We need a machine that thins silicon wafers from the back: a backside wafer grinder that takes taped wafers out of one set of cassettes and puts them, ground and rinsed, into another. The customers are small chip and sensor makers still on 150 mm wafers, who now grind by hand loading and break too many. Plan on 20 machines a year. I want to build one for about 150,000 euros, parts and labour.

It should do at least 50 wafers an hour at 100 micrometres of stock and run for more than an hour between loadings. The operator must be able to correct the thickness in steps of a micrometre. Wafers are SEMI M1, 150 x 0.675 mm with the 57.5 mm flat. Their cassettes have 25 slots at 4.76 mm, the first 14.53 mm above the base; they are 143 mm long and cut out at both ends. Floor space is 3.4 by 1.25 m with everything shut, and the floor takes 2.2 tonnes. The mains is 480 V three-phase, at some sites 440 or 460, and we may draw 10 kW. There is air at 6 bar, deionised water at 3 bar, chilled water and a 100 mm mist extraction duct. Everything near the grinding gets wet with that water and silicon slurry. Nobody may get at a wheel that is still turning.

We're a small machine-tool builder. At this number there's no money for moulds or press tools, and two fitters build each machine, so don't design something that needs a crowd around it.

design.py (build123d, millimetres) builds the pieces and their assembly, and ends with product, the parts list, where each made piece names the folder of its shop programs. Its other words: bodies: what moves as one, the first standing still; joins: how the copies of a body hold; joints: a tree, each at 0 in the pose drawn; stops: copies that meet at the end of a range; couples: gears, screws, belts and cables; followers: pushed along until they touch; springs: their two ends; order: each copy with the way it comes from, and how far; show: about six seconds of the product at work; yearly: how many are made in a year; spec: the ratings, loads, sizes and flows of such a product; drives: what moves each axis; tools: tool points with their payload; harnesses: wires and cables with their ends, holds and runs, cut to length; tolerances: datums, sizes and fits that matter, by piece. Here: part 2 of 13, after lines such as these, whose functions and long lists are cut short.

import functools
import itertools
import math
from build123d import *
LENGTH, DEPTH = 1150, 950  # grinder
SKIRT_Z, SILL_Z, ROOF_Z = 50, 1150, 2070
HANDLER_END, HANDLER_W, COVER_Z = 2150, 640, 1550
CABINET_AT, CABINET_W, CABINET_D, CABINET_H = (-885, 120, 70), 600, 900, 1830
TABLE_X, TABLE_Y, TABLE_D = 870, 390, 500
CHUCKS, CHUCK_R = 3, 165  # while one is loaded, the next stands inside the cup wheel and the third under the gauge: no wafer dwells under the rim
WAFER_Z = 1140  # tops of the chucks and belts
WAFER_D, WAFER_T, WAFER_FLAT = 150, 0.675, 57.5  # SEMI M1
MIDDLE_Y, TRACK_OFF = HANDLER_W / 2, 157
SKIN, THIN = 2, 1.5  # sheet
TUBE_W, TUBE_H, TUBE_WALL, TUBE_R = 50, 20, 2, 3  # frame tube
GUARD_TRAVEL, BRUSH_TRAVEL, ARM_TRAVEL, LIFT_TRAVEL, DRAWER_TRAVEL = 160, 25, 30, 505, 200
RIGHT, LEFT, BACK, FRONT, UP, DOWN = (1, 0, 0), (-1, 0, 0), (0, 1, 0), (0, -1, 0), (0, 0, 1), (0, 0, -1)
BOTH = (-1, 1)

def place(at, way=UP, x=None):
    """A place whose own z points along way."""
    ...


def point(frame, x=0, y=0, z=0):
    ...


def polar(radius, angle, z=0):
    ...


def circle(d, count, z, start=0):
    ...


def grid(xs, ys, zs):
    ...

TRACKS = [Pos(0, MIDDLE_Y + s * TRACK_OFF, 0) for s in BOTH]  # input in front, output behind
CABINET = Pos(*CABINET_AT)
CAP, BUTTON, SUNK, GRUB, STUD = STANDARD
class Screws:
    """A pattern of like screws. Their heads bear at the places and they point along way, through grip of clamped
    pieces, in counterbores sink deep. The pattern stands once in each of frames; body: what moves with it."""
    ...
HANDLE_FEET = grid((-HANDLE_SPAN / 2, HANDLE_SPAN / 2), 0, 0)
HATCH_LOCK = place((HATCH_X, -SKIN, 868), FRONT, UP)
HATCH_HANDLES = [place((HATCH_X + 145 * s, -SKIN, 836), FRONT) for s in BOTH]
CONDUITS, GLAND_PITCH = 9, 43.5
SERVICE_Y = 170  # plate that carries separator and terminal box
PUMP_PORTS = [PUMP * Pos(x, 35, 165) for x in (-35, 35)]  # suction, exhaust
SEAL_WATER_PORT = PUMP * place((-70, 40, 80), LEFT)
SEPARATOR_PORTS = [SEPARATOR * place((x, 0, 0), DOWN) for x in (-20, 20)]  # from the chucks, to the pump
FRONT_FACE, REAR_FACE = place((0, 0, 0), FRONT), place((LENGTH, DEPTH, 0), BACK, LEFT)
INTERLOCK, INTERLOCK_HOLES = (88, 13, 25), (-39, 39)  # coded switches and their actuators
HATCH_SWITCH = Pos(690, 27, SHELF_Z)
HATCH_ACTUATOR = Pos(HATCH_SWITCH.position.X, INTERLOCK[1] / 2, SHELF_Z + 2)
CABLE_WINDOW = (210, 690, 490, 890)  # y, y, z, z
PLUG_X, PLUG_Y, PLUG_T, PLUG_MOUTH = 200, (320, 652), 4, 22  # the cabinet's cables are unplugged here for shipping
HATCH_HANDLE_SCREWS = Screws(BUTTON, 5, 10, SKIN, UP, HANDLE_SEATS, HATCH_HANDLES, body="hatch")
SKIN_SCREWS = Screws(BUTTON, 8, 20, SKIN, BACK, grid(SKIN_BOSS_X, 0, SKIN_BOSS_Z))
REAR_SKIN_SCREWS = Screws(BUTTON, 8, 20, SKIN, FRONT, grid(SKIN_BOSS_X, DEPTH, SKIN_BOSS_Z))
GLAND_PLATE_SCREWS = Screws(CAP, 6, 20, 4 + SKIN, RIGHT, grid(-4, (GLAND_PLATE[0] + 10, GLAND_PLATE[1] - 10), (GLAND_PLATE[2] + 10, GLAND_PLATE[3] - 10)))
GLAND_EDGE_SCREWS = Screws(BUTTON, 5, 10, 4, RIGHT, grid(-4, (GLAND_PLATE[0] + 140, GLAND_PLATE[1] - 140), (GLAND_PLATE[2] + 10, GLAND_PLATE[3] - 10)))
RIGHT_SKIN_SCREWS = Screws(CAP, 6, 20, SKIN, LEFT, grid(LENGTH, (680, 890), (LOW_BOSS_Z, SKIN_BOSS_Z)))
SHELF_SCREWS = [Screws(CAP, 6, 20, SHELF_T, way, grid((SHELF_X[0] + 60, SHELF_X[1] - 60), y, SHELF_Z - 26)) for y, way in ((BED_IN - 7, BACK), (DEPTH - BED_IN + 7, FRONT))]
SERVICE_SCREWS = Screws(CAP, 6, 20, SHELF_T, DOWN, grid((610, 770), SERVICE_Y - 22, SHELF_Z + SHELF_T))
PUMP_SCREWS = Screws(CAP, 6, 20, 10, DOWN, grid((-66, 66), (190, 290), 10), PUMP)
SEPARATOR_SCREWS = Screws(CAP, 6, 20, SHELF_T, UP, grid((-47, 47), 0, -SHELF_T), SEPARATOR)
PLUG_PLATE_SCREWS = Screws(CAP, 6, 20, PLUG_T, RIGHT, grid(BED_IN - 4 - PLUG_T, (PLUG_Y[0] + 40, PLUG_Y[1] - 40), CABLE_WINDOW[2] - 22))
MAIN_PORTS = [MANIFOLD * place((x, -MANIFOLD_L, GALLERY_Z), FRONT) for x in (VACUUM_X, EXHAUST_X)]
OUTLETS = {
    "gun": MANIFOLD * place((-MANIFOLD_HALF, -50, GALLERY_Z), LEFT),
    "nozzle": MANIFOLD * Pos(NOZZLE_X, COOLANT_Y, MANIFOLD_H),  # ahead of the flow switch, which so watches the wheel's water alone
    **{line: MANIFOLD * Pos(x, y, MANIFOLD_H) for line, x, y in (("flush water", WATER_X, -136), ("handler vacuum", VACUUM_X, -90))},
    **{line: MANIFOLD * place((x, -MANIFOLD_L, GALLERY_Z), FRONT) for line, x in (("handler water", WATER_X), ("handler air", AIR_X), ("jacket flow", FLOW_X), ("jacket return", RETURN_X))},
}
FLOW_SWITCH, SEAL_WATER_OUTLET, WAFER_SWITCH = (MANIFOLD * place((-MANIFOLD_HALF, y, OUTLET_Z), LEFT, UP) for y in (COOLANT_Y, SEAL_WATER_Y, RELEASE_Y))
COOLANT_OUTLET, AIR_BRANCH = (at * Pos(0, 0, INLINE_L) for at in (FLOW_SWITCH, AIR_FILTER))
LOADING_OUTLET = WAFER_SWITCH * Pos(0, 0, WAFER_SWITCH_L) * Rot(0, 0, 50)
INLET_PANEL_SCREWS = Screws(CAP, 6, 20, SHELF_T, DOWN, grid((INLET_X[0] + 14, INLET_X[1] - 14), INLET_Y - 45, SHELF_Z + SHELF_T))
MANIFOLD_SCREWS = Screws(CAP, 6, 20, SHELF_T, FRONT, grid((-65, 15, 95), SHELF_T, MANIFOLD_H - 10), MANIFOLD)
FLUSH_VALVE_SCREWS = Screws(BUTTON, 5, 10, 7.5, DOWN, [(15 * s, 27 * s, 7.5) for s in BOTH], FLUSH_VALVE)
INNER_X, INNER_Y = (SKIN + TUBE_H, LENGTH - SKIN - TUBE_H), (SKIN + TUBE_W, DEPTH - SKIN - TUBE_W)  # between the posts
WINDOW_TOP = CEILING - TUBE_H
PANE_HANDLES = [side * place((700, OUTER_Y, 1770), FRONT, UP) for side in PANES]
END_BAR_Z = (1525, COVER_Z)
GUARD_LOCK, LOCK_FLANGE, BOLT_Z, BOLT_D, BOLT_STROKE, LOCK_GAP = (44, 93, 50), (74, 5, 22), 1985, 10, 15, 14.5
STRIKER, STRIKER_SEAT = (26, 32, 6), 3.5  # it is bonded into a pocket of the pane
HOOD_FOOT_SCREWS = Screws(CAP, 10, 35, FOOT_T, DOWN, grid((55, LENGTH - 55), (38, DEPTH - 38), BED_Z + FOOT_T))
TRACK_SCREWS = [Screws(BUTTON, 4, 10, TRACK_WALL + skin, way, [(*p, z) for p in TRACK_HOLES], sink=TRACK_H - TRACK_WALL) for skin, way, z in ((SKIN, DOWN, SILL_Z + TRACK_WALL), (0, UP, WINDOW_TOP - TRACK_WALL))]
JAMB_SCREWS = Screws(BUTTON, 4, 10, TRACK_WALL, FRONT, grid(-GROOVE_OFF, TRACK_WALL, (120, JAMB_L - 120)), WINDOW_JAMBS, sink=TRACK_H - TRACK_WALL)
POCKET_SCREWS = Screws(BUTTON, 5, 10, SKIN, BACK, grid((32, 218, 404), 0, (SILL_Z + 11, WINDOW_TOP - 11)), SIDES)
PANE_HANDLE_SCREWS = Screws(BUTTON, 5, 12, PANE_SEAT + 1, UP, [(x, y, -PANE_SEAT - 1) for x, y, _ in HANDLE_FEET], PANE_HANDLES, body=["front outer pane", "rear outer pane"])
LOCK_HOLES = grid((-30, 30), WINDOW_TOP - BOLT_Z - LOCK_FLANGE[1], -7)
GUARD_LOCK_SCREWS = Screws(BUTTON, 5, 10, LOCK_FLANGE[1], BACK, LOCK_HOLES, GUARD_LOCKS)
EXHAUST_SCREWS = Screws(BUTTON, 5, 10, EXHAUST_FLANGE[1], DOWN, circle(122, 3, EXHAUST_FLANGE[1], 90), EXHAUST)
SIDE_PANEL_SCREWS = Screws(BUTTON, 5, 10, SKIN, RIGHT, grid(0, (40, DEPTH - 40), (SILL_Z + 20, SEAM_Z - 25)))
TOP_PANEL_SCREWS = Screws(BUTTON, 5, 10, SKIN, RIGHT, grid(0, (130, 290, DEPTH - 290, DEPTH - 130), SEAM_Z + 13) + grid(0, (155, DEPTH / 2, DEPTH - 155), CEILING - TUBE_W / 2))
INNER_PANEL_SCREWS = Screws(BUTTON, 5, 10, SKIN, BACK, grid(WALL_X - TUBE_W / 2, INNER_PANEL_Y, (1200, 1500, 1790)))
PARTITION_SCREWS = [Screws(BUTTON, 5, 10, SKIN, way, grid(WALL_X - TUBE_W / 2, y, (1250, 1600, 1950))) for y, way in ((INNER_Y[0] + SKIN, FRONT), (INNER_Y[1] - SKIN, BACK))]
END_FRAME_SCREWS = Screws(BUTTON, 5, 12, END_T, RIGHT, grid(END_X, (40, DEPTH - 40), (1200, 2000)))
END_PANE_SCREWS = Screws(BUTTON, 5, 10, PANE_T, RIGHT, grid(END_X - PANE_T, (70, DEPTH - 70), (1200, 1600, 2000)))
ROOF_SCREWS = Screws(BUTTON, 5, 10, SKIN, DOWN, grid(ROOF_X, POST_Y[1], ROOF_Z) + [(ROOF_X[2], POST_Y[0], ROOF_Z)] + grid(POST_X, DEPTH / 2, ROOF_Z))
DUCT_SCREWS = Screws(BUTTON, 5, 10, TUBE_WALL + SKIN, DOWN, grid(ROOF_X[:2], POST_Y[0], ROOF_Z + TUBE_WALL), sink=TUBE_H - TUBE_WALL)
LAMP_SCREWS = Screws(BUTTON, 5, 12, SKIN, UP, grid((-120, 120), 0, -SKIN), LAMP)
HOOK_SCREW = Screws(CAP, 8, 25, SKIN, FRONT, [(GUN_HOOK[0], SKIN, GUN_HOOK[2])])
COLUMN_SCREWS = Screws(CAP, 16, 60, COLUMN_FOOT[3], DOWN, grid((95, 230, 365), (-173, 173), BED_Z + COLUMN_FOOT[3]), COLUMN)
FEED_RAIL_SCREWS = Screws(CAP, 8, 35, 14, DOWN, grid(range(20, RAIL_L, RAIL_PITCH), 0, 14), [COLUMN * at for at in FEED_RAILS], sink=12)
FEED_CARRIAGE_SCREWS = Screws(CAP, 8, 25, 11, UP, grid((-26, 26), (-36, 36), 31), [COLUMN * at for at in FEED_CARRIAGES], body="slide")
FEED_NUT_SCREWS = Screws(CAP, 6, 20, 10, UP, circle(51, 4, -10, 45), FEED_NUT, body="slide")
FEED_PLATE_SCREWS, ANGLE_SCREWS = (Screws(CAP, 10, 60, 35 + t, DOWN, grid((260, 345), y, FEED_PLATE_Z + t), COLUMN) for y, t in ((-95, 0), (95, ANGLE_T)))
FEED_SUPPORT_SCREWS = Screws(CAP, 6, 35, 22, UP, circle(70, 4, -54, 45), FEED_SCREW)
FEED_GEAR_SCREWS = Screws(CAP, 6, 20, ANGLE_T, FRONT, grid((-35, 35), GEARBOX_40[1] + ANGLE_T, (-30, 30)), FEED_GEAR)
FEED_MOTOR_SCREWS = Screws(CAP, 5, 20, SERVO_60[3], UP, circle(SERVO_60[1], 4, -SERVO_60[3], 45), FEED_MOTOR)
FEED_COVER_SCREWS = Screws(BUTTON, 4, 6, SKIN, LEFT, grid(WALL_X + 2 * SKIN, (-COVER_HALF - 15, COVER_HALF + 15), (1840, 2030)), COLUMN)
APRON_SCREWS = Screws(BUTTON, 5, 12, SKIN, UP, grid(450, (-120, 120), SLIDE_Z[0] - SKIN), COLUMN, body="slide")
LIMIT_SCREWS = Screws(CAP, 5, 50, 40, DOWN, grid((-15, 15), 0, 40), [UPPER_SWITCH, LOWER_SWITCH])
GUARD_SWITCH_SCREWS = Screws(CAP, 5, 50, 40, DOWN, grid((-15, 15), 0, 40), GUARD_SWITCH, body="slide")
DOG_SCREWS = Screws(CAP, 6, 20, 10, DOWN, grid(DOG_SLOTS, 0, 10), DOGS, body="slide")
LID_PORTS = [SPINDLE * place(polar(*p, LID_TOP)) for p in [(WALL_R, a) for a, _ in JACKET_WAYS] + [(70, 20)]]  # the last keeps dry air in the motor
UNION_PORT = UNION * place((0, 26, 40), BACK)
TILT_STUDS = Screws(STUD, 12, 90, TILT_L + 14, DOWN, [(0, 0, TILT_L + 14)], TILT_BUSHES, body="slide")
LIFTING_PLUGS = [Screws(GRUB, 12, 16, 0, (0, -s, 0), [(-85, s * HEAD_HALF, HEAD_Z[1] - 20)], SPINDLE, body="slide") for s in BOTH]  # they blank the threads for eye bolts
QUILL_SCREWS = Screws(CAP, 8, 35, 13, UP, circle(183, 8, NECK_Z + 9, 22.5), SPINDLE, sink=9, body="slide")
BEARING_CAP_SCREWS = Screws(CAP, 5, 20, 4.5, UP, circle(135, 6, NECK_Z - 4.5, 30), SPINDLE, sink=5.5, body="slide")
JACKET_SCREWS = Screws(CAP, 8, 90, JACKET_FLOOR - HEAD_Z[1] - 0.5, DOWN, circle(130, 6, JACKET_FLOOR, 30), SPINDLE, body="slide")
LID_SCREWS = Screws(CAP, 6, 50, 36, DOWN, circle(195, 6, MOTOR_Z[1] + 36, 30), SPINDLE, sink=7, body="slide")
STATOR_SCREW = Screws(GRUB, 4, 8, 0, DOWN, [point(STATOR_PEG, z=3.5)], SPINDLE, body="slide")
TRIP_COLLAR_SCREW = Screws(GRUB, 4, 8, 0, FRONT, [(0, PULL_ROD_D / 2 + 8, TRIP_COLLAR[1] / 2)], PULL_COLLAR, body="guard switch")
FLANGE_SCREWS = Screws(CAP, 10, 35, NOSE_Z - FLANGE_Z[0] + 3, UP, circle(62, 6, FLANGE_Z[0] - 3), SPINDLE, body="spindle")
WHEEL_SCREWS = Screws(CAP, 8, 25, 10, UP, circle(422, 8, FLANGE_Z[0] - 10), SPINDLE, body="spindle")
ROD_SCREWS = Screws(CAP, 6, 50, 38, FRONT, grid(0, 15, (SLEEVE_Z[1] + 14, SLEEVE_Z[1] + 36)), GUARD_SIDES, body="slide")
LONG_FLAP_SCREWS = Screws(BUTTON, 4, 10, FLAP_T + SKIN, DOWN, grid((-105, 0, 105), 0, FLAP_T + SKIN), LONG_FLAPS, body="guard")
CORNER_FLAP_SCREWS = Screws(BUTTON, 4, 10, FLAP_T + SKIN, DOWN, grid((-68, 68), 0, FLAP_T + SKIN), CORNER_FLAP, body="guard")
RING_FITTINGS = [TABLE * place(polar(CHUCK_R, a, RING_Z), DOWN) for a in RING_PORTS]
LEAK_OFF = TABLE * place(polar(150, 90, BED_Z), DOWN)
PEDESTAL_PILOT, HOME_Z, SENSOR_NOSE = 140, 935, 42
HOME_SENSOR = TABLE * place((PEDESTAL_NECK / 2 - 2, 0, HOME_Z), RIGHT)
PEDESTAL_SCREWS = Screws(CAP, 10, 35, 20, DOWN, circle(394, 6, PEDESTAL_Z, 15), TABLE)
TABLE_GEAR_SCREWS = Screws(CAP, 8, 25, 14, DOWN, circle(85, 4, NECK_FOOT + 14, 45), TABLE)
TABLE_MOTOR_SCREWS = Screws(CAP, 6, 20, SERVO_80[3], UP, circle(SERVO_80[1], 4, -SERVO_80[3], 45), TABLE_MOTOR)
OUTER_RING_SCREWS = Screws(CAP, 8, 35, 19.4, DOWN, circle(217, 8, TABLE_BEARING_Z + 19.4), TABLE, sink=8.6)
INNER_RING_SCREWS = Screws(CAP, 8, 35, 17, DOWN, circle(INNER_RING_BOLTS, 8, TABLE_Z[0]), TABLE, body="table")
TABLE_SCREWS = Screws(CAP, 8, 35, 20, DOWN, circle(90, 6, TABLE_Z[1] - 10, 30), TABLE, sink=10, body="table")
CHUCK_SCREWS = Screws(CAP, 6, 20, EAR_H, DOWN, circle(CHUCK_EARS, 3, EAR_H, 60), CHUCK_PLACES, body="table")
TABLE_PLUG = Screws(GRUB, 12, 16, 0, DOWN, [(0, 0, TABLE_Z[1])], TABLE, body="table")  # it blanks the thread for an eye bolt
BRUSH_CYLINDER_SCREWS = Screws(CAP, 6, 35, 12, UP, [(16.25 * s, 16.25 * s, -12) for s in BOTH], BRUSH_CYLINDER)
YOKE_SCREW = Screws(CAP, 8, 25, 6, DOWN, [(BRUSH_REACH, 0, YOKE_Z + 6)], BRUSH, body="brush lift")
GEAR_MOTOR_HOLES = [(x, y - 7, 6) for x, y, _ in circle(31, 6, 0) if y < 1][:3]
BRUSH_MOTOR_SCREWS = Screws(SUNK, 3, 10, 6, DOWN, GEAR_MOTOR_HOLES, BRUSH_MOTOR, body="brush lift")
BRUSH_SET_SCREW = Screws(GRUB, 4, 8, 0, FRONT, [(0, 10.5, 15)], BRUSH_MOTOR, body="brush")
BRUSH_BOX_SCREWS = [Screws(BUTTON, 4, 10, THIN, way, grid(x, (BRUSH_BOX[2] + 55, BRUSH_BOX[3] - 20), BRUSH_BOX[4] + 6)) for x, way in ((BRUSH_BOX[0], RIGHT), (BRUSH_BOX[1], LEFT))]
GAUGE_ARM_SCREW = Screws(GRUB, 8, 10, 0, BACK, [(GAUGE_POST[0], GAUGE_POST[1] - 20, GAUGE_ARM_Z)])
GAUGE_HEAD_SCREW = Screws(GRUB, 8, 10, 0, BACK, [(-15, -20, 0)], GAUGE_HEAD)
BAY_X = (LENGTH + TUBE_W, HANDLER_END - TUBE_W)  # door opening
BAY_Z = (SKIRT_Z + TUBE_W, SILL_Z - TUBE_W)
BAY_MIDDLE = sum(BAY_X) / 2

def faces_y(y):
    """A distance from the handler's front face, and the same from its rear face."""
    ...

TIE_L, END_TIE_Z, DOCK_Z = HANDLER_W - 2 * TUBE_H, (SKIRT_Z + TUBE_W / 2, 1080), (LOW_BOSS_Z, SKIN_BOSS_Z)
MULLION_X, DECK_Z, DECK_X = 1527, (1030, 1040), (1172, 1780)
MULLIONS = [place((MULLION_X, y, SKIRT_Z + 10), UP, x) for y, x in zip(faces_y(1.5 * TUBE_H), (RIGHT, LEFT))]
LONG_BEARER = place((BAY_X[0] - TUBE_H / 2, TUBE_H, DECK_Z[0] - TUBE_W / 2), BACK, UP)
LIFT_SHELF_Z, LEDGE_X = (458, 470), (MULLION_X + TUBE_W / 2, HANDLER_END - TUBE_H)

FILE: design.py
LEDGES = [place(p, RIGHT, BACK) for p in grid(LEDGE_X[0], faces_y(TUBE_H + TUBE_W / 2), LIFT_SHELF_Z[0] - TUBE_H / 2)]
BRACE_ANGLE, BRACE_X, BRACE_W, BRACE_TOP = 51, 1880, 30, 1125
BRACES = [Pos(BRACE_X, y, z) * Rot(a, 0, 0) for y in faces_y(1.5 * TUBE_H) for z, a in ((LIFT_SHELF_Z[0], 0), (BRACE_TOP, 180))]
PLATE_Y = faces_y(2 * TUBE_H + 2)  # deck and lift shelf
FOOT_IN = 42
HANDLER_FEET = [Pos(x, y, SKIRT_Z) * Rot(0, 0, a) for x, y, a in ((LENGTH, 0, 0), (HANDLER_END, 0, 90), (HANDLER_END, HANDLER_W, 180), (LENGTH, HANDLER_W, 270))]
HANDLER_SIDES = [Pos(BAY_MIDDLE, 0, 0), Pos(BAY_MIDDLE, HANDLER_W, 0) * Rot(0, 0, 180)]
DOORS = [side * FRONT_FACE for side in HANDLER_SIDES]
DOOR_HALF = (BAY_X[1] - BAY_X[0]) / 2 - 2
DOOR_HANDLES = [door * Pos(340 * s, 1026, 0) for door in DOORS for s in BOTH]
DOOR_LOCKS = [door * Pos(s * (DOOR_HALF - 40), 919, 0) * Rot(0, 0, 90 - 90 * s) for door, s in zip(DOORS, BOTH)]
# On both sides of each mullion they shut the gap over the deck, through which an arm could reach the wheel with a door off
WIDE_TABS = [Pos(x, y, BAY_Z[1] + 20) for x in (BAY_X[0] - 10, MULLION_X + TUBE_W / 2 - 11) for y in (TUBE_H, HANDLER_W - TUBE_H - 4)]
SMALL_TABS = [side * Pos(-350 * s, TUBE_H, z) for side, s in zip(HANDLER_SIDES, BOTH) for z in BAY_Z]
MULLION_TAB = Pos(MULLION_X - 31, TUBE_H - 4, 603)
MAGNETS = [tab * place((0, 0, 17 * s), FRONT) for tab, s in zip(SMALL_TABS, (1, -1, 1, -1))]
COVER_T, COVER_SWING, LIFT_WELL = 6, 100, (1872, 45)  # the covers are open over the lifts: from x, from the side
HINGES = [side * Pos(352 * s, -4, SILL_Z + 1) for side in HANDLER_SIDES for s in BOTH]
# A doubler cemented inside the cover spreads the hinge's moment: 9 MPa in use, 32 under a lean of 100 N.
# The screws' heads lie sunk in it, and the carried wafer passes it with 5 to spare
HINGE_PLATE, HINGE_POCKET = (200, 4, 60, 4), 11  # width, thickness, height, lower edge; the holes for the heads
# The hatch and each door have a switch and an actuator of their own
DOOR_SWITCHES = [at * place((-TUBE_W / 2, -4, 790), LEFT, UP) for at in MULLIONS]
# The covers open on the arm's slot, and so on the wheel: they have guard locks as the panes have, on a bracket at the end frame's bar
COVER_LOCK_X, COVER_BOLT_Z, BRACKET_WEB, BRACKET_FOOT, BRACKET_TOP = 1169, 1500, 20, (120, 12), COVER_Z - COVER_T - 3
COVER_LOCKS = [place((COVER_LOCK_X, MIDDLE_Y + s * (BRACKET_WEB / 2 + WINDOW_TOP - BOLT_Z), COVER_BOLT_Z), LEFT, (0, 0, -s)) for s in BOTH]
COVER_STRIKERS = [Pos(COVER_LOCK_X - 2 * STRIKER[2], at.position.Y, COVER_Z - COVER_T) for at in COVER_LOCKS]
LOADER_STOP = place((HANDLER_END + THIN, MIDDLE_Y, 900), RIGHT)  # a second stop button, in the end panel under the cassettes
INTERLOCKS = [HATCH_SWITCH, *DOOR_SWITCHES]
ACTUATORS = [HATCH_ACTUATOR, *[at * Pos(0, -INTERLOCK[1] - 5, 0) for at in DOOR_SWITCHES]]
AIR_PLATE = (1238, MULLION_X - TUBE_W / 2, 110, 145, 760)  # x, x, y, z, z
REGULATORS = [place((x, AIR_PLATE[2], z), FRONT) for x, z in ((1290, 440), (1410, 470), (1288, 205), (1400, 255), (1288, 660))]
VALVE_Y = 120
VALVES = [place((1590 + 90 * k, VALVE_Y, 260), FRONT) for k in range(6)]
# Regulators: air, fine air, arm, blowing air, water. Valves: arm up, arm down, pad's vacuum, pad's release, spray, drying air. All flow from left to right
REGULATOR_IN, REGULATOR_OUT = ([at * place((30 * s, 0, 30), (s, 0, 0), (0, 0, -s)) for at in REGULATORS] for s in BOTH)
VALVE_IN, VALVE_OUT = ([at * Pos(18 * s, -2, 56) for at in VALVES] for s in BOTH)
ELBOWS, TWIN_ELBOWS = VALVE_OUT[:2], [REGULATOR_OUT[0], *REGULATOR_OUT[2:4], VALVE_OUT[2], VALVE_OUT[4]]
LARGE_ELBOWS = [at for at in REGULATOR_IN + REGULATOR_OUT + VALVE_IN + VALVE_OUT if at not in ELBOWS + TWIN_ELBOWS]
ELBOW_RISE, ELBOW_REACH = 14, 20
BOX, BOX_ENTRY, BOX_FORK, TERMINALS, TERMINAL_PITCH = (165, 280, 90), (56, 35), (62, 60, 58), 32, 6.2  # terminal boxes
TERMINAL_LEVELS = (35, 18, 52)
BOXES = [place((902, SERVICE_Y, 640), FRONT), place((1672, 135, LIFT_SHELF_Z[1] + 143), FRONT)]
BOX_GLANDS = [place((-BOX[0] / 2, y, BOX_ENTRY[1]), LEFT) for y in range(120, -121, -30)]
REST_AT, REST_SIZE, REST_TOP = (1700, MIDDLE_Y), 80, 1450  # the post that the covers rest on

DOCK_SCREWS = Screws(CAP, 8, 25, TUBE_WALL, LEFT, grid(LENGTH + TUBE_WALL, faces_y(70), DOCK_Z), sink=TUBE_H - TUBE_WALL)
END_PANEL_SCREWS = Screws(BUTTON, 5, 10, THIN, LEFT, grid(HANDLER_END + THIN, faces_y(120), [z - 15 for z in END_TIE_Z]))
DECK_SCREWS = Screws(CAP, 5, 20, 10, DOWN, grid((LONG_BEARER.position.X, MULLION_X), faces_y(56), DECK_Z[1]))
LIFT_SHELF_SCREWS = Screws(CAP, 5, 20, 12, DOWN, grid((1575, 2070), faces_y(56), LIFT_SHELF_Z[1]))
DOOR_HANDLE_SCREWS = Screws(BUTTON, 5, 10, THIN, UP, [(x, y, -THIN) for x, y, _ in HANDLE_FEET], DOOR_HANDLES, body=["front door"] * 2 + ["rear door"] * 2)
HINGE_RAIL_SCREWS = Screws(BUTTON, 5, 10, 4, BACK, grid((-20, 20), 0, -14), HINGES)
COVERS = ["front cover", "rear cover"]
HINGE_COVER_SCREWS = Screws(BUTTON, 5, 10, COVER_T, FRONT, grid((-20, 20), 4 + COVER_T, 14), HINGES, body=sorted(COVERS * 2))
STRIKER_SCREWS = Screws(BUTTON, 5, 12, COVER_T, DOWN, grid(18, (-25, 25), COVER_T), COVER_STRIKERS, body=COVERS)
LOCK_BRACKET_SCREWS = Screws(BUTTON, 5, 12, 7.5, LEFT, grid(INNER_X[1] + 7.5, [MIDDLE_Y + 45 * s for s in BOTH], END_BAR_Z[0] + 9), sink=BRACKET_FOOT[1] - 7.5)
COVER_LOCK_SCREWS = Screws(BUTTON, 5, 10, LOCK_FLANGE[1], BACK, LOCK_HOLES, COVER_LOCKS)
INTERLOCK_SCREWS = Screws(CAP, 4, 20, 15.5, DOWN, grid(INTERLOCK_HOLES, 0, 15.5), INTERLOCKS, sink=INTERLOCK[2] - 15.5)
AIR_PLATE_SCREWS = Screws(BUTTON, 5, 10, 3, RIGHT, grid(AIR_PLATE[1] - 3, 1.5 * TUBE_H + 1, (190, 640)))
REGULATOR_SCREWS = Screws(BUTTON, 5, 10, 3, UP, grid((-14, 14), 0, -3), REGULATORS)
VALVE_PLATE_SCREWS = Screws(BUTTON, 5, 10, 3, UP, grid((1665, 1965), TUBE_H + TUBE_W / 2, LIFT_SHELF_Z[0] - TUBE_H - 3))
VALVE_SCREWS = Screws(BUTTON, 5, 10, 3, UP, grid((-14, 14), 0, -3), VALVES)
BOX_SCREWS = Screws(BUTTON, 5, 10, 3, UP, [(60 * s, 115 * s, -3) for s in BOTH], BOXES)
BOX_STAND_SCREWS = Screws(BUTTON, 5, 12, 3, DOWN, grid((1625, 1720), 160, LIFT_SHELF_Z[1] + 3))
REST_SCREW = Screws(CAP, 10, 35, 10, UP, [(*REST_AT, DECK_Z[0])])

# ================================================================ sizes: cassette lifts and belt tracks (y from each track's middle)
LIFTS, ROLLERS = ["input lift", "output lift"], ["input roller", "output roller"]
PLATFORM_X, PLATFORM_HALF, PLATFORM_T, TIER = (1900, 2090), 121, 10, 188
FIRST_SLOT = 14.53  # 25-slot magazine for wafers of 150; both its end plates are cut out for the track
PLATFORM_Z = [WAFER_Z - 12 + k * TIER for k in range(3)]
PLATFORMS = [track * Pos(0, 0, z) for track in TRACKS for z in PLATFORM_Z]
CAGE_X, CAGE_Y = (1945, 2068), PLATFORM_HALF - 6
CAGE_POSTS = [track * Pos(x, s * CAGE_Y, PLATFORM_Z[0]) * Rot(0, 0, 90 - 90 * s) for track in TRACKS for x in CAGE_X for s in BOTH]
CASSETTE_GUIDES = [at * Pos(1945, 58 * s, 0) * Rot(0, 0, -60 * s) for at in PLATFORMS for s in BOTH]
GUIDE_PEGS, PEG_D = grid((-18, 18), 0, 0), 6  # pressed into the platform
MAST = (1790, 1850, 101, 1335)  # x, x, y, top
LIFT_ROD_AT, LIFT_SCREW_AT, SADDLE_Z = (1914, 100), (1835, 50), 1000
COLLAR_H = 8
ROD_COLLARS = [track * Pos(*LIFT_ROD_AT, z) for track in TRACKS for z in (PLATFORM_Z[0], PLATFORM_Z[1] - PLATFORM_T - COLLAR_H, PLATFORM_Z[1])]
PLUNGER_X, CAGE_WIRES = 2034, (CAGE_X[0] - 10, 11 - CAGE_Y)  # a cassette presses the plunger; the switches' wires go down beside a post
CASSETTE_SWITCHES = [at * place((PLUNGER_X, 0, -PLATFORM_T), DOWN) for at in PLATFORMS]
LOOP_ANCHORS = [point(track, DECK_X[1] - 12, -100, DECK_Z[0]) for track in TRACKS]  # and hang in a loop from a bridge in the deck
DECK_BRIDGE = (1690, 230, DECK_Z[0])  # where the two sleeves meet
LIFT_RAIL_L = 600
LIFT_RAILS = [track * place((MAST[1], MAST[2], LIFT_SHELF_Z[1] + 10), RIGHT, UP) for track in TRACKS]
LIFT_CARRIAGES = [track * place((MAST[1], MAST[2], SADDLE_Z + 30), RIGHT, UP) for track in TRACKS]
LIFT_SCREWS = [track * Pos(*LIFT_SCREW_AT, LIFT_SHELF_Z[0] + 19) * Rot(0, 0, 45) for track in TRACKS]  # at the screw's shoulder
LIFT_THREAD, HOUSING_L = 585, 65
LIFT_NUTS = [track * Pos(*LIFT_SCREW_AT, SADDLE_Z) for track in TRACKS]
LIFT_MOTORS = [track * Pos(*LIFT_SCREW_AT, LIFT_SHELF_Z[0] - HOUSING_L) for track in TRACKS]
NEMA23_HOLES, STEPPER_L = (-23.57, 23.57), 88
STEADY_Z = LIFT_SHELF_Z[0] + 19 + LIFT_THREAD
TRACK_GAP, TRACK_RAIL_T = 16, 8  # each track is an open ladder: two rails, on whose edges the belts' upper strands slide, with sleeves for rungs
TRACK_HALF, BELT_OFF = TRACK_GAP / 2 + TRACK_RAIL_T, (TRACK_GAP + TRACK_RAIL_T) / 2
BELT_D, ROLLER_X, ROLLER_R, IDLER_X, IDLER_R = 3, 1305, 25, 2005, 8.5
ROLLER_Z, IDLER_Z = (WAFER_Z - BELT_D / 2 - r for r in (ROLLER_R, IDLER_R))
TRACK_MOTORS = [track * place((ROLLER_X, 38, ROLLER_Z), FRONT) for track in TRACKS]
IDLERS = [track * place((IDLER_X, 0, IDLER_Z), FRONT) for track in TRACKS]
TRACK_X, TRACK_Z = (ROLLER_X + 30, DECK_X[1], IDLER_X - 11), (WAFER_Z - BELT_D - 20, WAFER_Z - BELT_D)  # the rails taper from the deck's end, over the lower strands
TRACK_POST_L, TONGUE_L, TONGUE_H, FORK_GAP, TRACK_BUSH = 30, 120, 12, 9, (5, 8)
TRACK_POST_X, RUNG_X, TONGUE_HOLES = (1380, 1715), (1550, 1810), (IDLER_X - 100, IDLER_X - 30)
TRACK_POSTS = [track * Pos(x, 0, DECK_Z[1]) for track in TRACKS for x in TRACK_POST_X]
TONGUES = [track * Pos(IDLER_X, 0, IDLER_Z) for track in TRACKS]
TRACK_BUSHES = [track * place((x, TRACK_GAP / 2, IDLER_Z), FRONT) for track in TRACKS for x in (IDLER_X, *RUNG_X)]
ROLLER_END = 62
ROLLER_PINS = [at * Pos(0, 0, ROLLER_END - 10) for at in TRACK_MOTORS]  # the roller's far end runs on one, which takes half of the belts' 52 N off the motor
CENTRING_BLOCKS = [TRACKS[0] * Pos(1468, 0, 0) * Rot(0, 0, a) for a in (0, 180)]
BLOCK_HALF, BLOCK_Y, FENCE_Z = 68, (TRACK_HALF + 6, 100), (WAFER_Z - 2, WAFER_Z + 3)
RINSE = TRACKS[1] * Pos(1636, 0, DECK_Z[1])
# The tray lies under the whole wafer while any of it is under the jets, and a hood stands in it; the wafer passes between their end walls
RINSE_HALF, RINSE_H, HOOD_HALF, HOOD_H, WAFER_SLIT, JET_D = (WAFER_D, 87), 94, (134, 84), 122, 12, 0.9
SPRAY_Y, SPRAY_Z = 103, 111
RINSE_DRAIN, SPRAY_HOLE = RINSE * Pos(-41, -45, THIN), point(RINSE, 90, SPRAY_Y)
DECK_HOLES, SHELF_HOLE = [point(track, ROLLER_X + 60, 85, DECK_Z[1]) for track in TRACKS], (1730, MIDDLE_Y, LIFT_SHELF_Z[1])  # for cables
# Each lift homes upward, away from the track: a step of its saddle passes the sensor 1.5 under the top, before the first wafer can meet the belts
SADDLE_NOSE, HOME_STEP, SENSOR_PLATE_T = LIFT_SCREW_AT[0] - 27, (8, 10), 10
LIFT_HOME_Z = SADDLE_Z + HOME_STEP[1] - 1.5
LIFT_HOMES, HOME_SEATS = ([track * place((x, LIFT_SCREW_AT[1], LIFT_HOME_Z), LEFT) for track in TRACKS] for x in (SADDLE_NOSE - 1 - SENSOR_NOSE, MAST[0] - SENSOR_PLATE_T))

MAST_SCREWS = Screws(CAP, 8, 25, 3.8, UP, grid((MAST[0] + 13, MAST[1] - 17), MAST[2], LIFT_SHELF_Z[0] + 8.2), TRACKS, sink=8.2)
SENSOR_PLATE_SCREWS = Screws(CAP, 5, 20, SENSOR_PLATE_T, RIGHT, grid(MAST[0] - SENSOR_PLATE_T, (MAST[2] - 10, MAST[2] + 10), LIFT_HOME_Z), TRACKS)
LIFT_RAIL_SCREWS = Screws(CAP, 4, 20, 9.7, DOWN, grid([LIFT_RAIL_L / 2 + s * x for s in BOTH for x in (90, 270)], 0, 9.7), LIFT_RAILS, sink=5.3)  # the light cage needs only every third hole
SADDLE_SCREWS = Screws(CAP, 4, 20, 15.5, DOWN, grid((-13, 13), (-13, 13), 43.5), LIFT_CARRIAGES, sink=43, body=LIFTS)
LIFT_NUT_SCREWS = Screws(CAP, 5, 20, 10, UP, circle(38, 2, -10, 45), LIFT_NUTS, body=LIFTS)
LIFT_SUPPORT_SCREWS = Screws(CAP, 4, 20, 10, UP, circle(44, 2, -29, 45), LIFT_SCREWS)
LIFT_MOTOR_SCREWS = Screws(CAP, 5, 80, HOUSING_L + 5, UP, grid(NEMA23_HOLES, NEMA23_HOLES, -5), LIFT_MOTORS)
COUPLING_SCREWS = Screws(GRUB, 4, 8, 0, BACK, [(0, -12, 12), (0, -13, 33)], LIFT_MOTORS, sink=1, body=["input screw", "output screw"])
STEADY_SCREWS = Screws(CAP, 5, 50, 34, FRONT, grid((MAST[0] + 22, MAST[0] + 38), MAST[2] + 14, STEADY_Z + 4), TRACKS, sink=6)
LIFT_ROD_SCREWS = Screws(GRUB, 8, 10, 0, LEFT, [(LIFT_ROD_AT[0] + 20, LIFT_ROD_AT[1], SADDLE_Z + 85)], TRACKS, sink=2, body=LIFTS)
COLLAR_SCREWS = Screws(GRUB, 4, 8, 0, RIGHT, [(-18, 0, COLLAR_H / 2)], ROD_COLLARS, body=[b for b in LIFTS for _ in range(3)])
CAGE_LOW_SCREWS = Screws(SUNK, 4, 20, PLATFORM_T, UP, grid(CAGE_X, (-CAGE_Y, CAGE_Y), PLATFORM_Z[0] - PLATFORM_T), TRACKS, body=LIFTS)
CAGE_TOP_SCREWS = Screws(SUNK, 4, 20, PLATFORM_T, DOWN, grid(CAGE_X, (-CAGE_Y, CAGE_Y), PLATFORM_Z[2]), TRACKS, body=LIFTS)
CAGE_MID_SCREWS = Screws(SUNK, 4, 20, 8, FRONT, [(0, 4, TIER - PLATFORM_T / 2)], CAGE_POSTS, body=[b for b in LIFTS for _ in range(4)])
CAGE_SEAT_SCREWS = Screws(CAP, 5, 20, PLATFORM_T - 5, DOWN, [(1908, 74, PLATFORM_Z[0] - 5)], TRACKS, sink=5, body=LIFTS)
TRACK_RAIL_SCREWS = Screws(CAP, 4, 30, TRACK_RAIL_T + TRACK_GAP, BACK, grid([*TRACK_POST_X, *RUNG_X, *TONGUE_HOLES], -TRACK_HALF, IDLER_Z), TRACKS)
TRACK_POST_SCREWS = Screws(CAP, 6, 20, 10, UP, [(0, 0, -10)], TRACK_POSTS)
CENTRING_SCREWS = Screws(CAP, 6, 35, 10, UP, grid((-35, 35), sum(BLOCK_Y) / 2, DECK_Z[0]), CENTRING_BLOCKS)
MOTOR_ANGLE_SCREWS, ROLLER_ANGLE_SCREWS = (Screws(CAP, 5, 20, 6, DOWN, grid((ROLLER_X - 28, ROLLER_X + 28), y, DECK_Z[1] + 6), TRACKS) for y in (54, -54))
TRACK_MOTOR_SCREWS = Screws(SUNK, 3, 10, 6, DOWN, GEAR_MOTOR_HOLES, TRACK_MOTORS)
ROLLER_SCREWS = Screws(GRUB, 4, 8, 0, FRONT, [(0, 10.5, 11.2)], TRACK_MOTORS, sink=2, body=ROLLERS)
SPRAY_SCREW = Screws(CAP, 6, 35, 10, UP, [(0, SPRAY_Y, -10)], RINSE)

# ================================================================ sizes: transfer arm (about its pivot, z from the deck)
ARM_R = 230
LOAD_ANGLE = 180 - math.degrees(math.asin((TABLE_Y - MIDDLE_Y) / ARM_R))
TRACK_ANGLE = math.degrees(math.asin(TRACK_OFF / ARM_R))
PIVOT_X = TABLE_X + CHUCK_R - polar(ARM_R, LOAD_ANGLE)[0]
STATION_X = PIVOT_X + polar(ARM_R, TRACK_ANGLE)[0]  # where a wafer waits on either track
# Two pins stop the incoming wafer. Its flat spans 45 degrees, so one of them always meets the round edge, and with the fences centres it within 0.5
NEST_ANGLE, NEST_PIN, NEST_PEG = 30, 12, 8
WAFER_STOPS = [TRACKS[0] * Pos(STATION_X, 0, DECK_Z[1]) * Pos(polar((WAFER_D + NEST_PIN) / 2, 180 + s * NEST_ANGLE)) for s in BOTH]
PARK_ANGLE = -5
TO_INPUT, TO_OUTPUT, TO_CHUCK = (round(angle - PARK_ANGLE, 1) for angle in (-TRACK_ANGLE, TRACK_ANGLE, LOAD_ANGLE))  # the three places at which the arm goes down
TRANSFER = Pos(PIVOT_X, MIDDLE_Y, DECK_Z[1])
TURRET = TRANSFER * Rot(0, 0, PARK_ANGLE)
HOSE_BORE, HOSE_WINDOW_Z = 20, (112, 180)
TURRET_Z, TURRET_SEAT, TURRET_TOP, TURRET_HALF, ARM_Z, SWING_MOTOR_X = 45, 57, 400, 20, (272, 284), 56
PAD_OVERRUN, PAD_GIVE = 2, 5  # the stroke would take the pad so far below the chucks' tops; its sprung stem gives instead, with 14 N
PAD_Z = WAFER_Z - PAD_OVERRUN + ARM_TRAVEL - DECK_Z[1]
# The pad hangs on a string of fittings, each screwed into the one below: a flexible joint, a filter, the throttle for the release air, an extension, and the stem
PAD_H, PAD_JOINT_L, PAD_FILTER_L, PAD_THROTTLE_L, EXTENSION_L = 15, 18, 24, 28, 36
PAD, PAD_JOINT, PAD_FILTER, PAD_THROTTLE, EXTENSION, STEM = (
    TURRET * Pos(ARM_R, 0, z) for z in itertools.accumulate((PAD_Z, PAD_H, PAD_JOINT_L, PAD_FILTER_L, PAD_THROTTLE_L, EXTENSION_L)))
GUIDE_BUSH, STEM_HEAD, STEM_FLATS, STEM_NIPPLE = (16, 22, 30), (22, 18), (19, 8), 8
STEM_L = GUIDE_BUSH[2] + PAD_GIVE
PAD_SPRING, PAD_SPRING_FREE, PAD_GROOVES = (22.6, 25.4, STEM_L - ARM_Z[1] + ARM_Z[0]), 38, (40, 80, 120)
PAD_PORT = STEM * Pos(0, 0, STEM_L + STEM_HEAD[1]) * Rot(0, 0, -100)
LARGE_ELBOWS += [PAD_PORT, LOADING_OUTLET]
ARM_CYLINDER = TURRET * Pos(TURRET_HALF + 18, 0, ARM_Z[1])
ARM_PORTS = [ARM_CYLINDER * place((9, 41.5, z), BACK) for z in (70 - ARM_TRAVEL, 80)]
WAFER_SENSORS = [track * place((STATION_X, 0, DECK_Z[1]), DOWN) for track in TRACKS]  # they look up between the rails
SENSOR_SEATS = [HOME_SENSOR, *HOME_SEATS, *[place((*point(at)[:2], DECK_Z[0]), DOWN) for at in WAFER_SENSORS]]

SWING_SCREWS = Screws(CAP, 5, 50, 36, DOWN, grid((-37, 37), (-37, 37), 36), TRANSFER)
TURRET_FOOT_SCREWS = Screws(CAP, 5, 20, TURRET_SEAT - TURRET_Z, DOWN, [polar(31.25, a, TURRET_SEAT) for a in (-30, 30, 150, 210)], TURRET, body="turret")
TURRET_SCREWS = Screws(CAP, 5, 20, 6.5, UP, grid(0, (-19, 19), TURRET_Z + 5.5), TURRET, sink=5.5, body="turret")
ARM_CYLINDER_SCREWS = Screws(CAP, 5, 50, 30, LEFT, [(12, 15.5 * s, 50 + 20 * s) for s in BOTH], ARM_CYLINDER, sink=6, body="turret")
ARM_SCREWS = Screws(CAP, 5, 20, 12, UP, grid(0, (-13, 13), -12), ARM_CYLINDER, body="arm")

# ================================================================ sizes: control cabinet (from its front left bottom corner)
BAR, THICK_WALL = 30, 5  # the frame is 50 x 30 tube, with a thick wall where it carries rack or door
CAB_X, CAB_Y, CAB_Z = (BAR / 2, CABINET_W - BAR / 2), (BAR / 2, CABINET_D - BAR / 2), (TUBE_W / 2, CABINET_H - TUBE_W / 2)
CAB_POSTS = [CABINET * place((x, y, 0), UP, way) for x, way in zip(CAB_X, (BACK, FRONT)) for y in (TUBE_W / 2, CABINET_D - TUBE_W / 2)]
CAB_TIES = [CABINET * place((x, y, z), way, UP) for z in CAB_Z for x, y, way in ((BAR, CAB_Y[0], RIGHT), (CABINET_W - BAR, CAB_Y[1], LEFT))]
CAB_RAILS = [CABINET * place((x, TUBE_W, z), BACK, up) for x, up in zip(CAB_X, (UP, DOWN)) for z in CAB_Z]
WAIST_Z = 978  # underside of the bar between door and rack
CAB_WAIST = CABINET * place((BAR, BAR / 2, WAIST_Z + BAR / 2), RIGHT, UP)
CAB_FEET = [CABINET * Pos(x, y, 0) * Rot(0, 0, 90 * k) for k, (x, y) in enumerate(((0, 0), (CABINET_W, 0), (CABINET_W, CABINET_D), (0, CABINET_D)))]
LID_GAP, LID_H, CAB_FLOOR_Z = 7, 23, TUBE_W - 2
LID_SPACERS = grid(CAB_X, (120, CABINET_D - 120), CABINET_H)
BEACON = CABINET * Pos(520, 110, CABINET_H + LID_GAP + LID_H)
CAB_SIDES = [CABINET * place((0, CABINET_D / 2, 0), LEFT, FRONT), CABINET * place((CABINET_W, CABINET_D / 2, 0), RIGHT, BACK)]
CAB_BACK = CABINET * place((CABINET_W / 2, CABINET_D, 0), BACK, LEFT)
SIDE_HALF, BACK_HALF, LUG_Z0 = CABINET_D / 2 - TUBE_W, CABINET_W / 2 - BAR, 1365
LUGS = [face * Pos(s * half, z, -THIN) * Rot(0, 0, 90 + 90 * s) for face, half, levels in ((CAB_SIDES[0], SIDE_HALF, [LUG_Z0]), (CAB_SIDES[1], SIDE_HALF, [LUG_Z0]), (CAB_BACK, BACK_HALF, [300, 1530])) for z in levels for s in BOTH]
CABINET_GLANDS = [CAB_SIDES[1] * Pos(150, 460 - k * GLAND_PITCH, 0) for k in range(CONDUITS)]
RACK_W, RACK_HOLES, UNIT, RACK_Y, CHEEK_BACK = 482.6, 465, 44.45, 45, 330  # IEC 60297
RACK_X = (CABINET_W / 2 - RACK_HOLES / 2, CABINET_W / 2 + RACK_HOLES / 2)
PANEL_T, PANEL_Z, DRAWER_Z = 3, 1146, 1011
BLANK_Z = PANEL_Z - 7 * UNIT
RACK_LEVELS = [PANEL_Z - 0.4 + k * UNIT + z for k in (*range(-24, -4), *range(14)) for z in (6.35, 38.1)]  # square holes, two in each unit
SQUARE_HOLE, CLAW = 9.5, 0.5  # the panels lie on the claws of the cage nuts
PANEL = CABINET * place((0, RACK_Y - PANEL_T, 0), FRONT)  # x across, y up
FASCIA = PANEL * Pos(237, 1622, -PANEL_T)
DISPLAYS = [FASCIA * Pos(-52, 42, 0), FASCIA * Pos(-52, -44, 0)]
KEYPAD, KEY_SWITCH = FASCIA * Pos(92, -34, 0), FASCIA * Pos(105, 50, 0)
DISPLAY, KEYPAD_SIZE, BUTTON_SIZE, SMALL_UNIT, COUNTER_SIZE, KNOB_UNIT = (130, 58), (92, 84), (27, 24), (52, 27), (120, 60), (34, 34)
BUTTON_COLOURS = {93: "WK", 121: "YY", 149: "WK", 202: "BB", 251: "WY", 279: "GK", 330: "KK", 358: "GR", 386: "GR"}  # upper and lower button at each x
BUTTONS = {c: [PANEL * Pos(x, z, 0) for x, pair in BUTTON_COLOURS.items() for z, own in zip((1407, 1381), pair) if own == c] for c in "WKYBGR"}
HOUR_METER, FAULT_LAMP, SPEED_KNOB, COUNTER, STOP_BUTTON, AMPLIFIER = (PANEL * Pos(x, z, 0) for x, z in ((466, 1713), (466, 1662), (466, 1559), (341, 1308), (466, 1220), (167, 1250)))
AMPLIFIER_KNOBS = [(-58, -72), (48, -72), (48, -34)]
AMPLIFIER_KEYS = [(-28, -34, 6), (-6, -72, 3)]  # the middle of each row, and its count
DRAWER_Y, SLIDE_W, DRAWER_MIDDLE = 25, 12.7, DRAWER_Z + 50
DRAWER_HALF = CABINET_W / 2 - BAR - SKIN - SLIDE_W
DRAWER = CABINET * Pos(CABINET_W / 2, DRAWER_Y, DRAWER_MIDDLE)
DRAWER_SLIDES = [DRAWER * place((s * (DRAWER_HALF + SLIDE_W), 30, 0), way, BACK) for s, way in ((-1, RIGHT), (1, LEFT))]
DRAWER_HANDLE, DRAWER_LOCK = DRAWER * place((0, 0, 10), FRONT), DRAWER * place((0, 0, -26), FRONT)
PIVOT_AT, DOOR_DEPTH, WASHER_T = (557, 9), 18, 2.95
DOOR_SWING = 2 * math.degrees(math.atan((CABINET_W - BAR - PIVOT_AT[0]) / PIVOT_AT[1]))
CAB_DOOR = CABINET * FRONT_FACE
CAB_LOCK = CAB_DOOR * Pos(66, 506, 0) * Rot(0, 0, 180)
DOOR_PIVOTS = [CABINET * place((*PIVOT_AT, TUBE_W)), CABINET * place((*PIVOT_AT, WAIST_Z), DOWN)]
GEAR_T = 3  # mounting plate
GEAR_FRONT = CABINET * place((0, CHEEK_BACK - SKIN - GEAR_T, 0), FRONT)
GEAR_REAR = CABINET * place((CABINET_W, CHEEK_BACK - SKIN, 0), BACK, LEFT)
SERVO_DRIVES = [GEAR_FRONT * Pos(x, 470, 0) for x in (240, 350)]
POWER_SUPPLY, CONTROLLER, INVERTER = GEAR_FRONT * Pos(130, 500, 0), GEAR_FRONT * Pos(250, 700, 0), GEAR_REAR * Pos(200, 1450, 0)
SERVO_SIZE, SUPPLY_SIZE, CONTROLLER_SIZE, INVERTER_SIZE = (75, 180, 180), (85, 126, 130), (300, 190, 130), (150, 204, 180)  # width, height, depth
RESISTOR, RESISTOR_SIZE = GEAR_REAR * Pos(370, 1465, 0), (80, 270, 50)  # it takes the wheel's energy, which the motor brakes in 14 s
DUCTS = [GEAR_FRONT * Pos(250, 320, 0), *[GEAR_FRONT * Pos(455, z, 0) * Rot(0, 0, 90) for z in (320, 665)], *[GEAR_REAR * Pos(300, z, 0) * Rot(0, 0, 180) for z in (976, 1230, 690)]]
DUCT_HALF, DUCT_FLOOR, DUCT_SLOT, SLOT_PITCH = 30, 3, 13, 25
DUCT_RIVETS, RIVET_D = grid((-100, 100), 0, 0), 6
PLATE_WINDOWS = [(100, 490, 50, 146), (150, 515, 1630, 1700), (478, 518, 780, 930), (100, 160, 1250, 1310)]  # x, x, z, z: field cables, the panel's wires, control wires, the gauge's cable
DIN_RAILS = [GEAR_FRONT * Pos(250, 205, 0), GEAR_REAR * Pos(300, 1095, 0), GEAR_REAR * Pos(300, 840, 0)]  # EN 60715, 35 x 7.5
RAIL_LENGTH, RAIL_RISE = 340, 7.5
ROW_SIZE, BREAKER_SIZE, EARTH_SIZE = (291, 48, 54, 58), (54, 85, 76, 3), (10, 60, 48, 1)  # width, height, depth, poles
CONTACTOR_SIZE, RELAY_SIZE, MONITOR_SIZE, STEPPER_SIZE = (45, 85, 97, 3), (22.5, 99, 114, 4), (17.5, 99, 114, 4), (34, 118, 83, 4)
ISOLATOR, EARTH_TERMINAL, *BREAKERS = (DIN_RAILS[1] * Pos(x, 0, 0) for x in (-120, -85, *range(-50, 120, 56)))  # breakers: all drives, servo drives, pump, power supply
CONTACTORS, STEPPER_DRIVERS = ([DIN_RAILS[2] * Pos(x, 0, 0) for x in row] for row in ((-125, -78, -31), (50, 90, 130)))
SAFETY_RELAY, STANDSTILL_MONITOR = (DIN_RAILS[2] * Pos(x, 0, 0) for x in (3.2, 23.7))
STOP_SIZE = (8, 45, 35, 1)
RAIL_STOPS = [rail * Pos(x, 0, 0) for rail, row in zip(DIN_RAILS, ((-149.5, 149.5), (-151, 149), (-151.5, 151))) for x in row]
MAIN_HANDLE = place((ISOLATOR.position.X, CAB_BACK.position.Y, ISOLATOR.position.Z), BACK)
FANS, FAN_SIZE = [CAB_BACK * Pos(0, z, 0) for z in (240, 1620)], (204, 204)  # air in below, and out behind the inverter
MAINS_GLAND = CAB_SIDES[1] * Pos(280, 112, 0)
SUPPLY_GLANDS = [MAINS_GLAND, *[MAINS_GLAND * Pos(60, y, 0) for y in (60, 120)]]  # mains, and the cables to and from the transformer
LOOP_BLOCK, LOOP_BLOCK_SIZE = GEAR_REAR * Pos(195, 530, 0), (96, 50, 50, 8)  # the transformer is looped in here, behind the isolator
CABLE_TRAY, CABLE_TRAY_SIZE = CABINET * place((CABINET_W - BAR - GEAR_T, 667, 0), LEFT, FRONT), (90, 20)  # it stands between the glands; x across, y up
EARTH_POINTS = [Pos(70, PLUG_Y[0] + 20, CABLE_WINDOW[2] + 2 + PLUG_T), GEAR_REAR * Pos(200, 260, 0), CABLE_TRAY * Pos(0, 1120, 0)]  # grinder, mounting plate, cabinet frame
# The driver board switches the 24 V loads for the controller, eight in each bank
LOADS = ["brush", "release valve", "coolant valve", "seal water valve", "suction valve", "brush valve", "input track", "output track", "input brake", "output brake", *[f"valve {k + 1}" for k in range(len(VALVES))]]
PCB_SIZE, PCB_RISE, PCB_HOLES = (160, 100, 1.6), 9.5, grid((-74, 74), (-42, 42), 0)
PCB = GEAR_FRONT * Pos(250, 900, PCB_RISE)
HANDLES = [*HATCH_HANDLES, *DOOR_HANDLES, *PANE_HANDLES, DRAWER_HANDLE]
LOCKS = [HATCH_LOCK, *DOOR_LOCKS, CAB_LOCK]
FEET = [at * Pos(FOOT_IN, FOOT_IN, 0) for at in HANDLER_FEET + CAB_FEET]
SPRAY_PORT = RINSE * Pos(0, SPRAY_Y, SPRAY_Z + 18)
FITTINGS = [*LID_PORTS, UNION_PORT, *RING_FITTINGS, SEAL_WATER_PORT, *OUTLETS.values(), COOLANT_OUTLET, SEAL_WATER_OUTLET, SPRAY_PORT, LEAK_OFF]
LARGE_FITTINGS = [*PUMP_PORTS, *SEPARATOR_PORTS, *MAIN_PORTS]

LID_TOP_SCREWS = Screws(CAP, 5, 50, LID_GAP + LID_H, DOWN, [(x, y, z + LID_GAP + LID_H) for x, y, z in LID_SPACERS], CABINET)
BEACON_SCREWS = Screws(BUTTON, 4, 10, THIN, UP, grid((-18, 18), 0, -THIN), BEACON)
LUG_SCREWS = Screws(BUTTON, 8, 20, THIN, DOWN, [(20, 0, THIN)], LUGS)
SIDE_FOOT_SCREWS = Screws(BUTTON, 5, 10, THIN, FRONT, grid((-300, 300), TUBE_W + THIN, -14), CAB_SIDES)
CHEEK_SCREWS = [Screws(BUTTON, 5, 10, SKIN, way, grid(x, (90, CHEEK_BACK - 40), CAB_Z), CABINET) for x, way in ((BAR + SKIN, LEFT), (CABINET_W - BAR - SKIN, RIGHT))]
FLOOR_SCREWS = [Screws(BUTTON, 5, 10, THIN, way, grid((120, CABINET_W - 120), y, CAB_Z[0]), CABINET) for y, way in ((BAR + THIN, FRONT), (CABINET_D - BAR - THIN, BACK))]
PANEL_SCREWS, BLANK_SCREWS = (Screws(BUTTON, 5, 12, PANEL_T + CLAW + SKIN, DOWN, grid(RACK_X, [RACK_LEVELS[k] for k in row], 0), PANEL) for row in ((41, 49, 58, 66), (35, 38)))
CAGE_NUTS = [seat * Pos(0, 0, -PANEL_T - CLAW) for seat in PANEL_SCREWS.seats[0] + BLANK_SCREWS.seats[0]]
FASCIA_SCREWS = Screws(BUTTON, 4, 10, PANEL_T + SKIN, UP, grid((-120, 120), (-100, 100), -SKIN), FASCIA)
AMPLIFIER_SCREWS = Screws(BUTTON, 4, 10, SKIN, DOWN, grid((-84, 84), (-88, 88), SKIN), AMPLIFIER)
SLIDE_SCREWS = Screws(BUTTON, 4, 6, THIN, DOWN, grid((25, 225), 0, THIN), DRAWER_SLIDES)
RUNNER_SCREWS = Screws(BUTTON, 4, 6, THIN, DOWN, grid((45, 205), 0, SLIDE_W + THIN), DRAWER_SLIDES, body="drawer")
DRAWER_FRONT_SCREWS = Screws(BUTTON, 4, 10, PANEL_T, BACK, grid((-196, 196), 0, -5), DRAWER, body="drawer")
DRAWER_HANDLE_SCREWS = Screws(BUTTON, 5, 12, PANEL_T + THIN, UP, [(x, y, -PANEL_T - THIN) for x, y, _ in HANDLE_FEET], DRAWER_HANDLE, body="drawer")
GEAR_PLATE_SCREWS = Screws(BUTTON, 5, 10, GEAR_T, DOWN, grid((62, CABINET_W - 62), (110, 900, 1700), 0), GEAR_FRONT)
SERVO_DRIVE_SCREWS = Screws(BUTTON, 5, 10, 4, DOWN, grid(0, (-97, 97), 4), SERVO_DRIVES)
POWER_SUPPLY_SCREWS = Screws(BUTTON, 5, 10, 4, DOWN, grid(0, (-70, 70), 4), POWER_SUPPLY)
CONTROLLER_SCREWS = Screws(BUTTON, 5, 10, 4, DOWN, [(140 * s, 102 * s, 4) for s in BOTH], CONTROLLER)
INVERTER_SCREWS = Screws(BUTTON, 5, 10, 4, DOWN, [(65 * s, 109 * s, 4) for s in BOTH], INVERTER)
RESISTOR_SCREWS = Screws(BUTTON, 5, 10, 4, DOWN, [(30 * s, 142 * s, 4) for s in BOTH], RESISTOR)
LOOP_BLOCK_SCREWS = Screws(BUTTON, 4, 6, 3, DOWN, grid((-56, 56), 0, 3), LOOP_BLOCK)
DIN_RAIL_SCREWS = Screws(BUTTON, 4, 6, 1, DOWN, grid((-160, 160), 0, 1), DIN_RAILS)
EARTH_SCREWS = Screws(BUTTON, 5, 10, 0, DOWN, [(0, 0, 0)], EARTH_POINTS)
CLINCH_HOLE = 6.35
WALL_NUTS, CHEEK_NUTS, ROOF_NUTS = ([seat * place((0, 0, -p.grip - SKIN), DOWN) for row in p.seats for seat in row] for p in (LIMIT_SCREWS, GEAR_PLATE_SCREWS, EXHAUST_SCREWS))

# ================================================================ sizes: mains transformer
TRANSFORMER = Pos(-130, 230, 0)
CORE_HALF, CORE_L, CORE_H, SHIELD_TOP = 80, 390, 266, 335
BOARD_X, BOARD_Y, BOARD_H, BOARD_T = -120, (-190, 30), 610, 15
STACK_HALF, LIMB_Y, LIMB_HALF, COIL_HALF, COIL_Z, AIR_DUCTS = 45, (-130, 0, 130), 30, 60, (56, 202), (53, 67)
CLAMP_LEVELS, LUG_Y = ((0, 50), (208, CORE_H)), (-35, 15)
BOARD_SCREWS = Screws(CAP, 6, 35, BOARD_T, RIGHT, grid(BOARD_X, LUG_Y, [sum(z) / 2 for z in CLAMP_LEVELS]), TRANSFORMER)
# Each phase has a block of three link terminals, for its taps of 440, 460 and 480 V; the link that is shut joins its tap to the line
TAPPINGS = [place(p, LEFT, UP) for p in grid(BOARD_X, -120, (295, 90, 500))]
TAPPING_POLES, TAPPING_D, TAPPING_BLOCK, TAP_PITCH = grid((-22, 0, 22), (-48, 0, 48), -BOARD_T), 10, (60, 116, 16), 10
TAP_ENTRIES = [place((x, y, -BOARD_T - TAPPING_BLOCK[2] / 2), way) for x, y, way in ((-TAPPING_BLOCK[0] / 2, 0, LEFT), (0, TAPPING_BLOCK[1] / 2, BACK))]  # from below and from behind
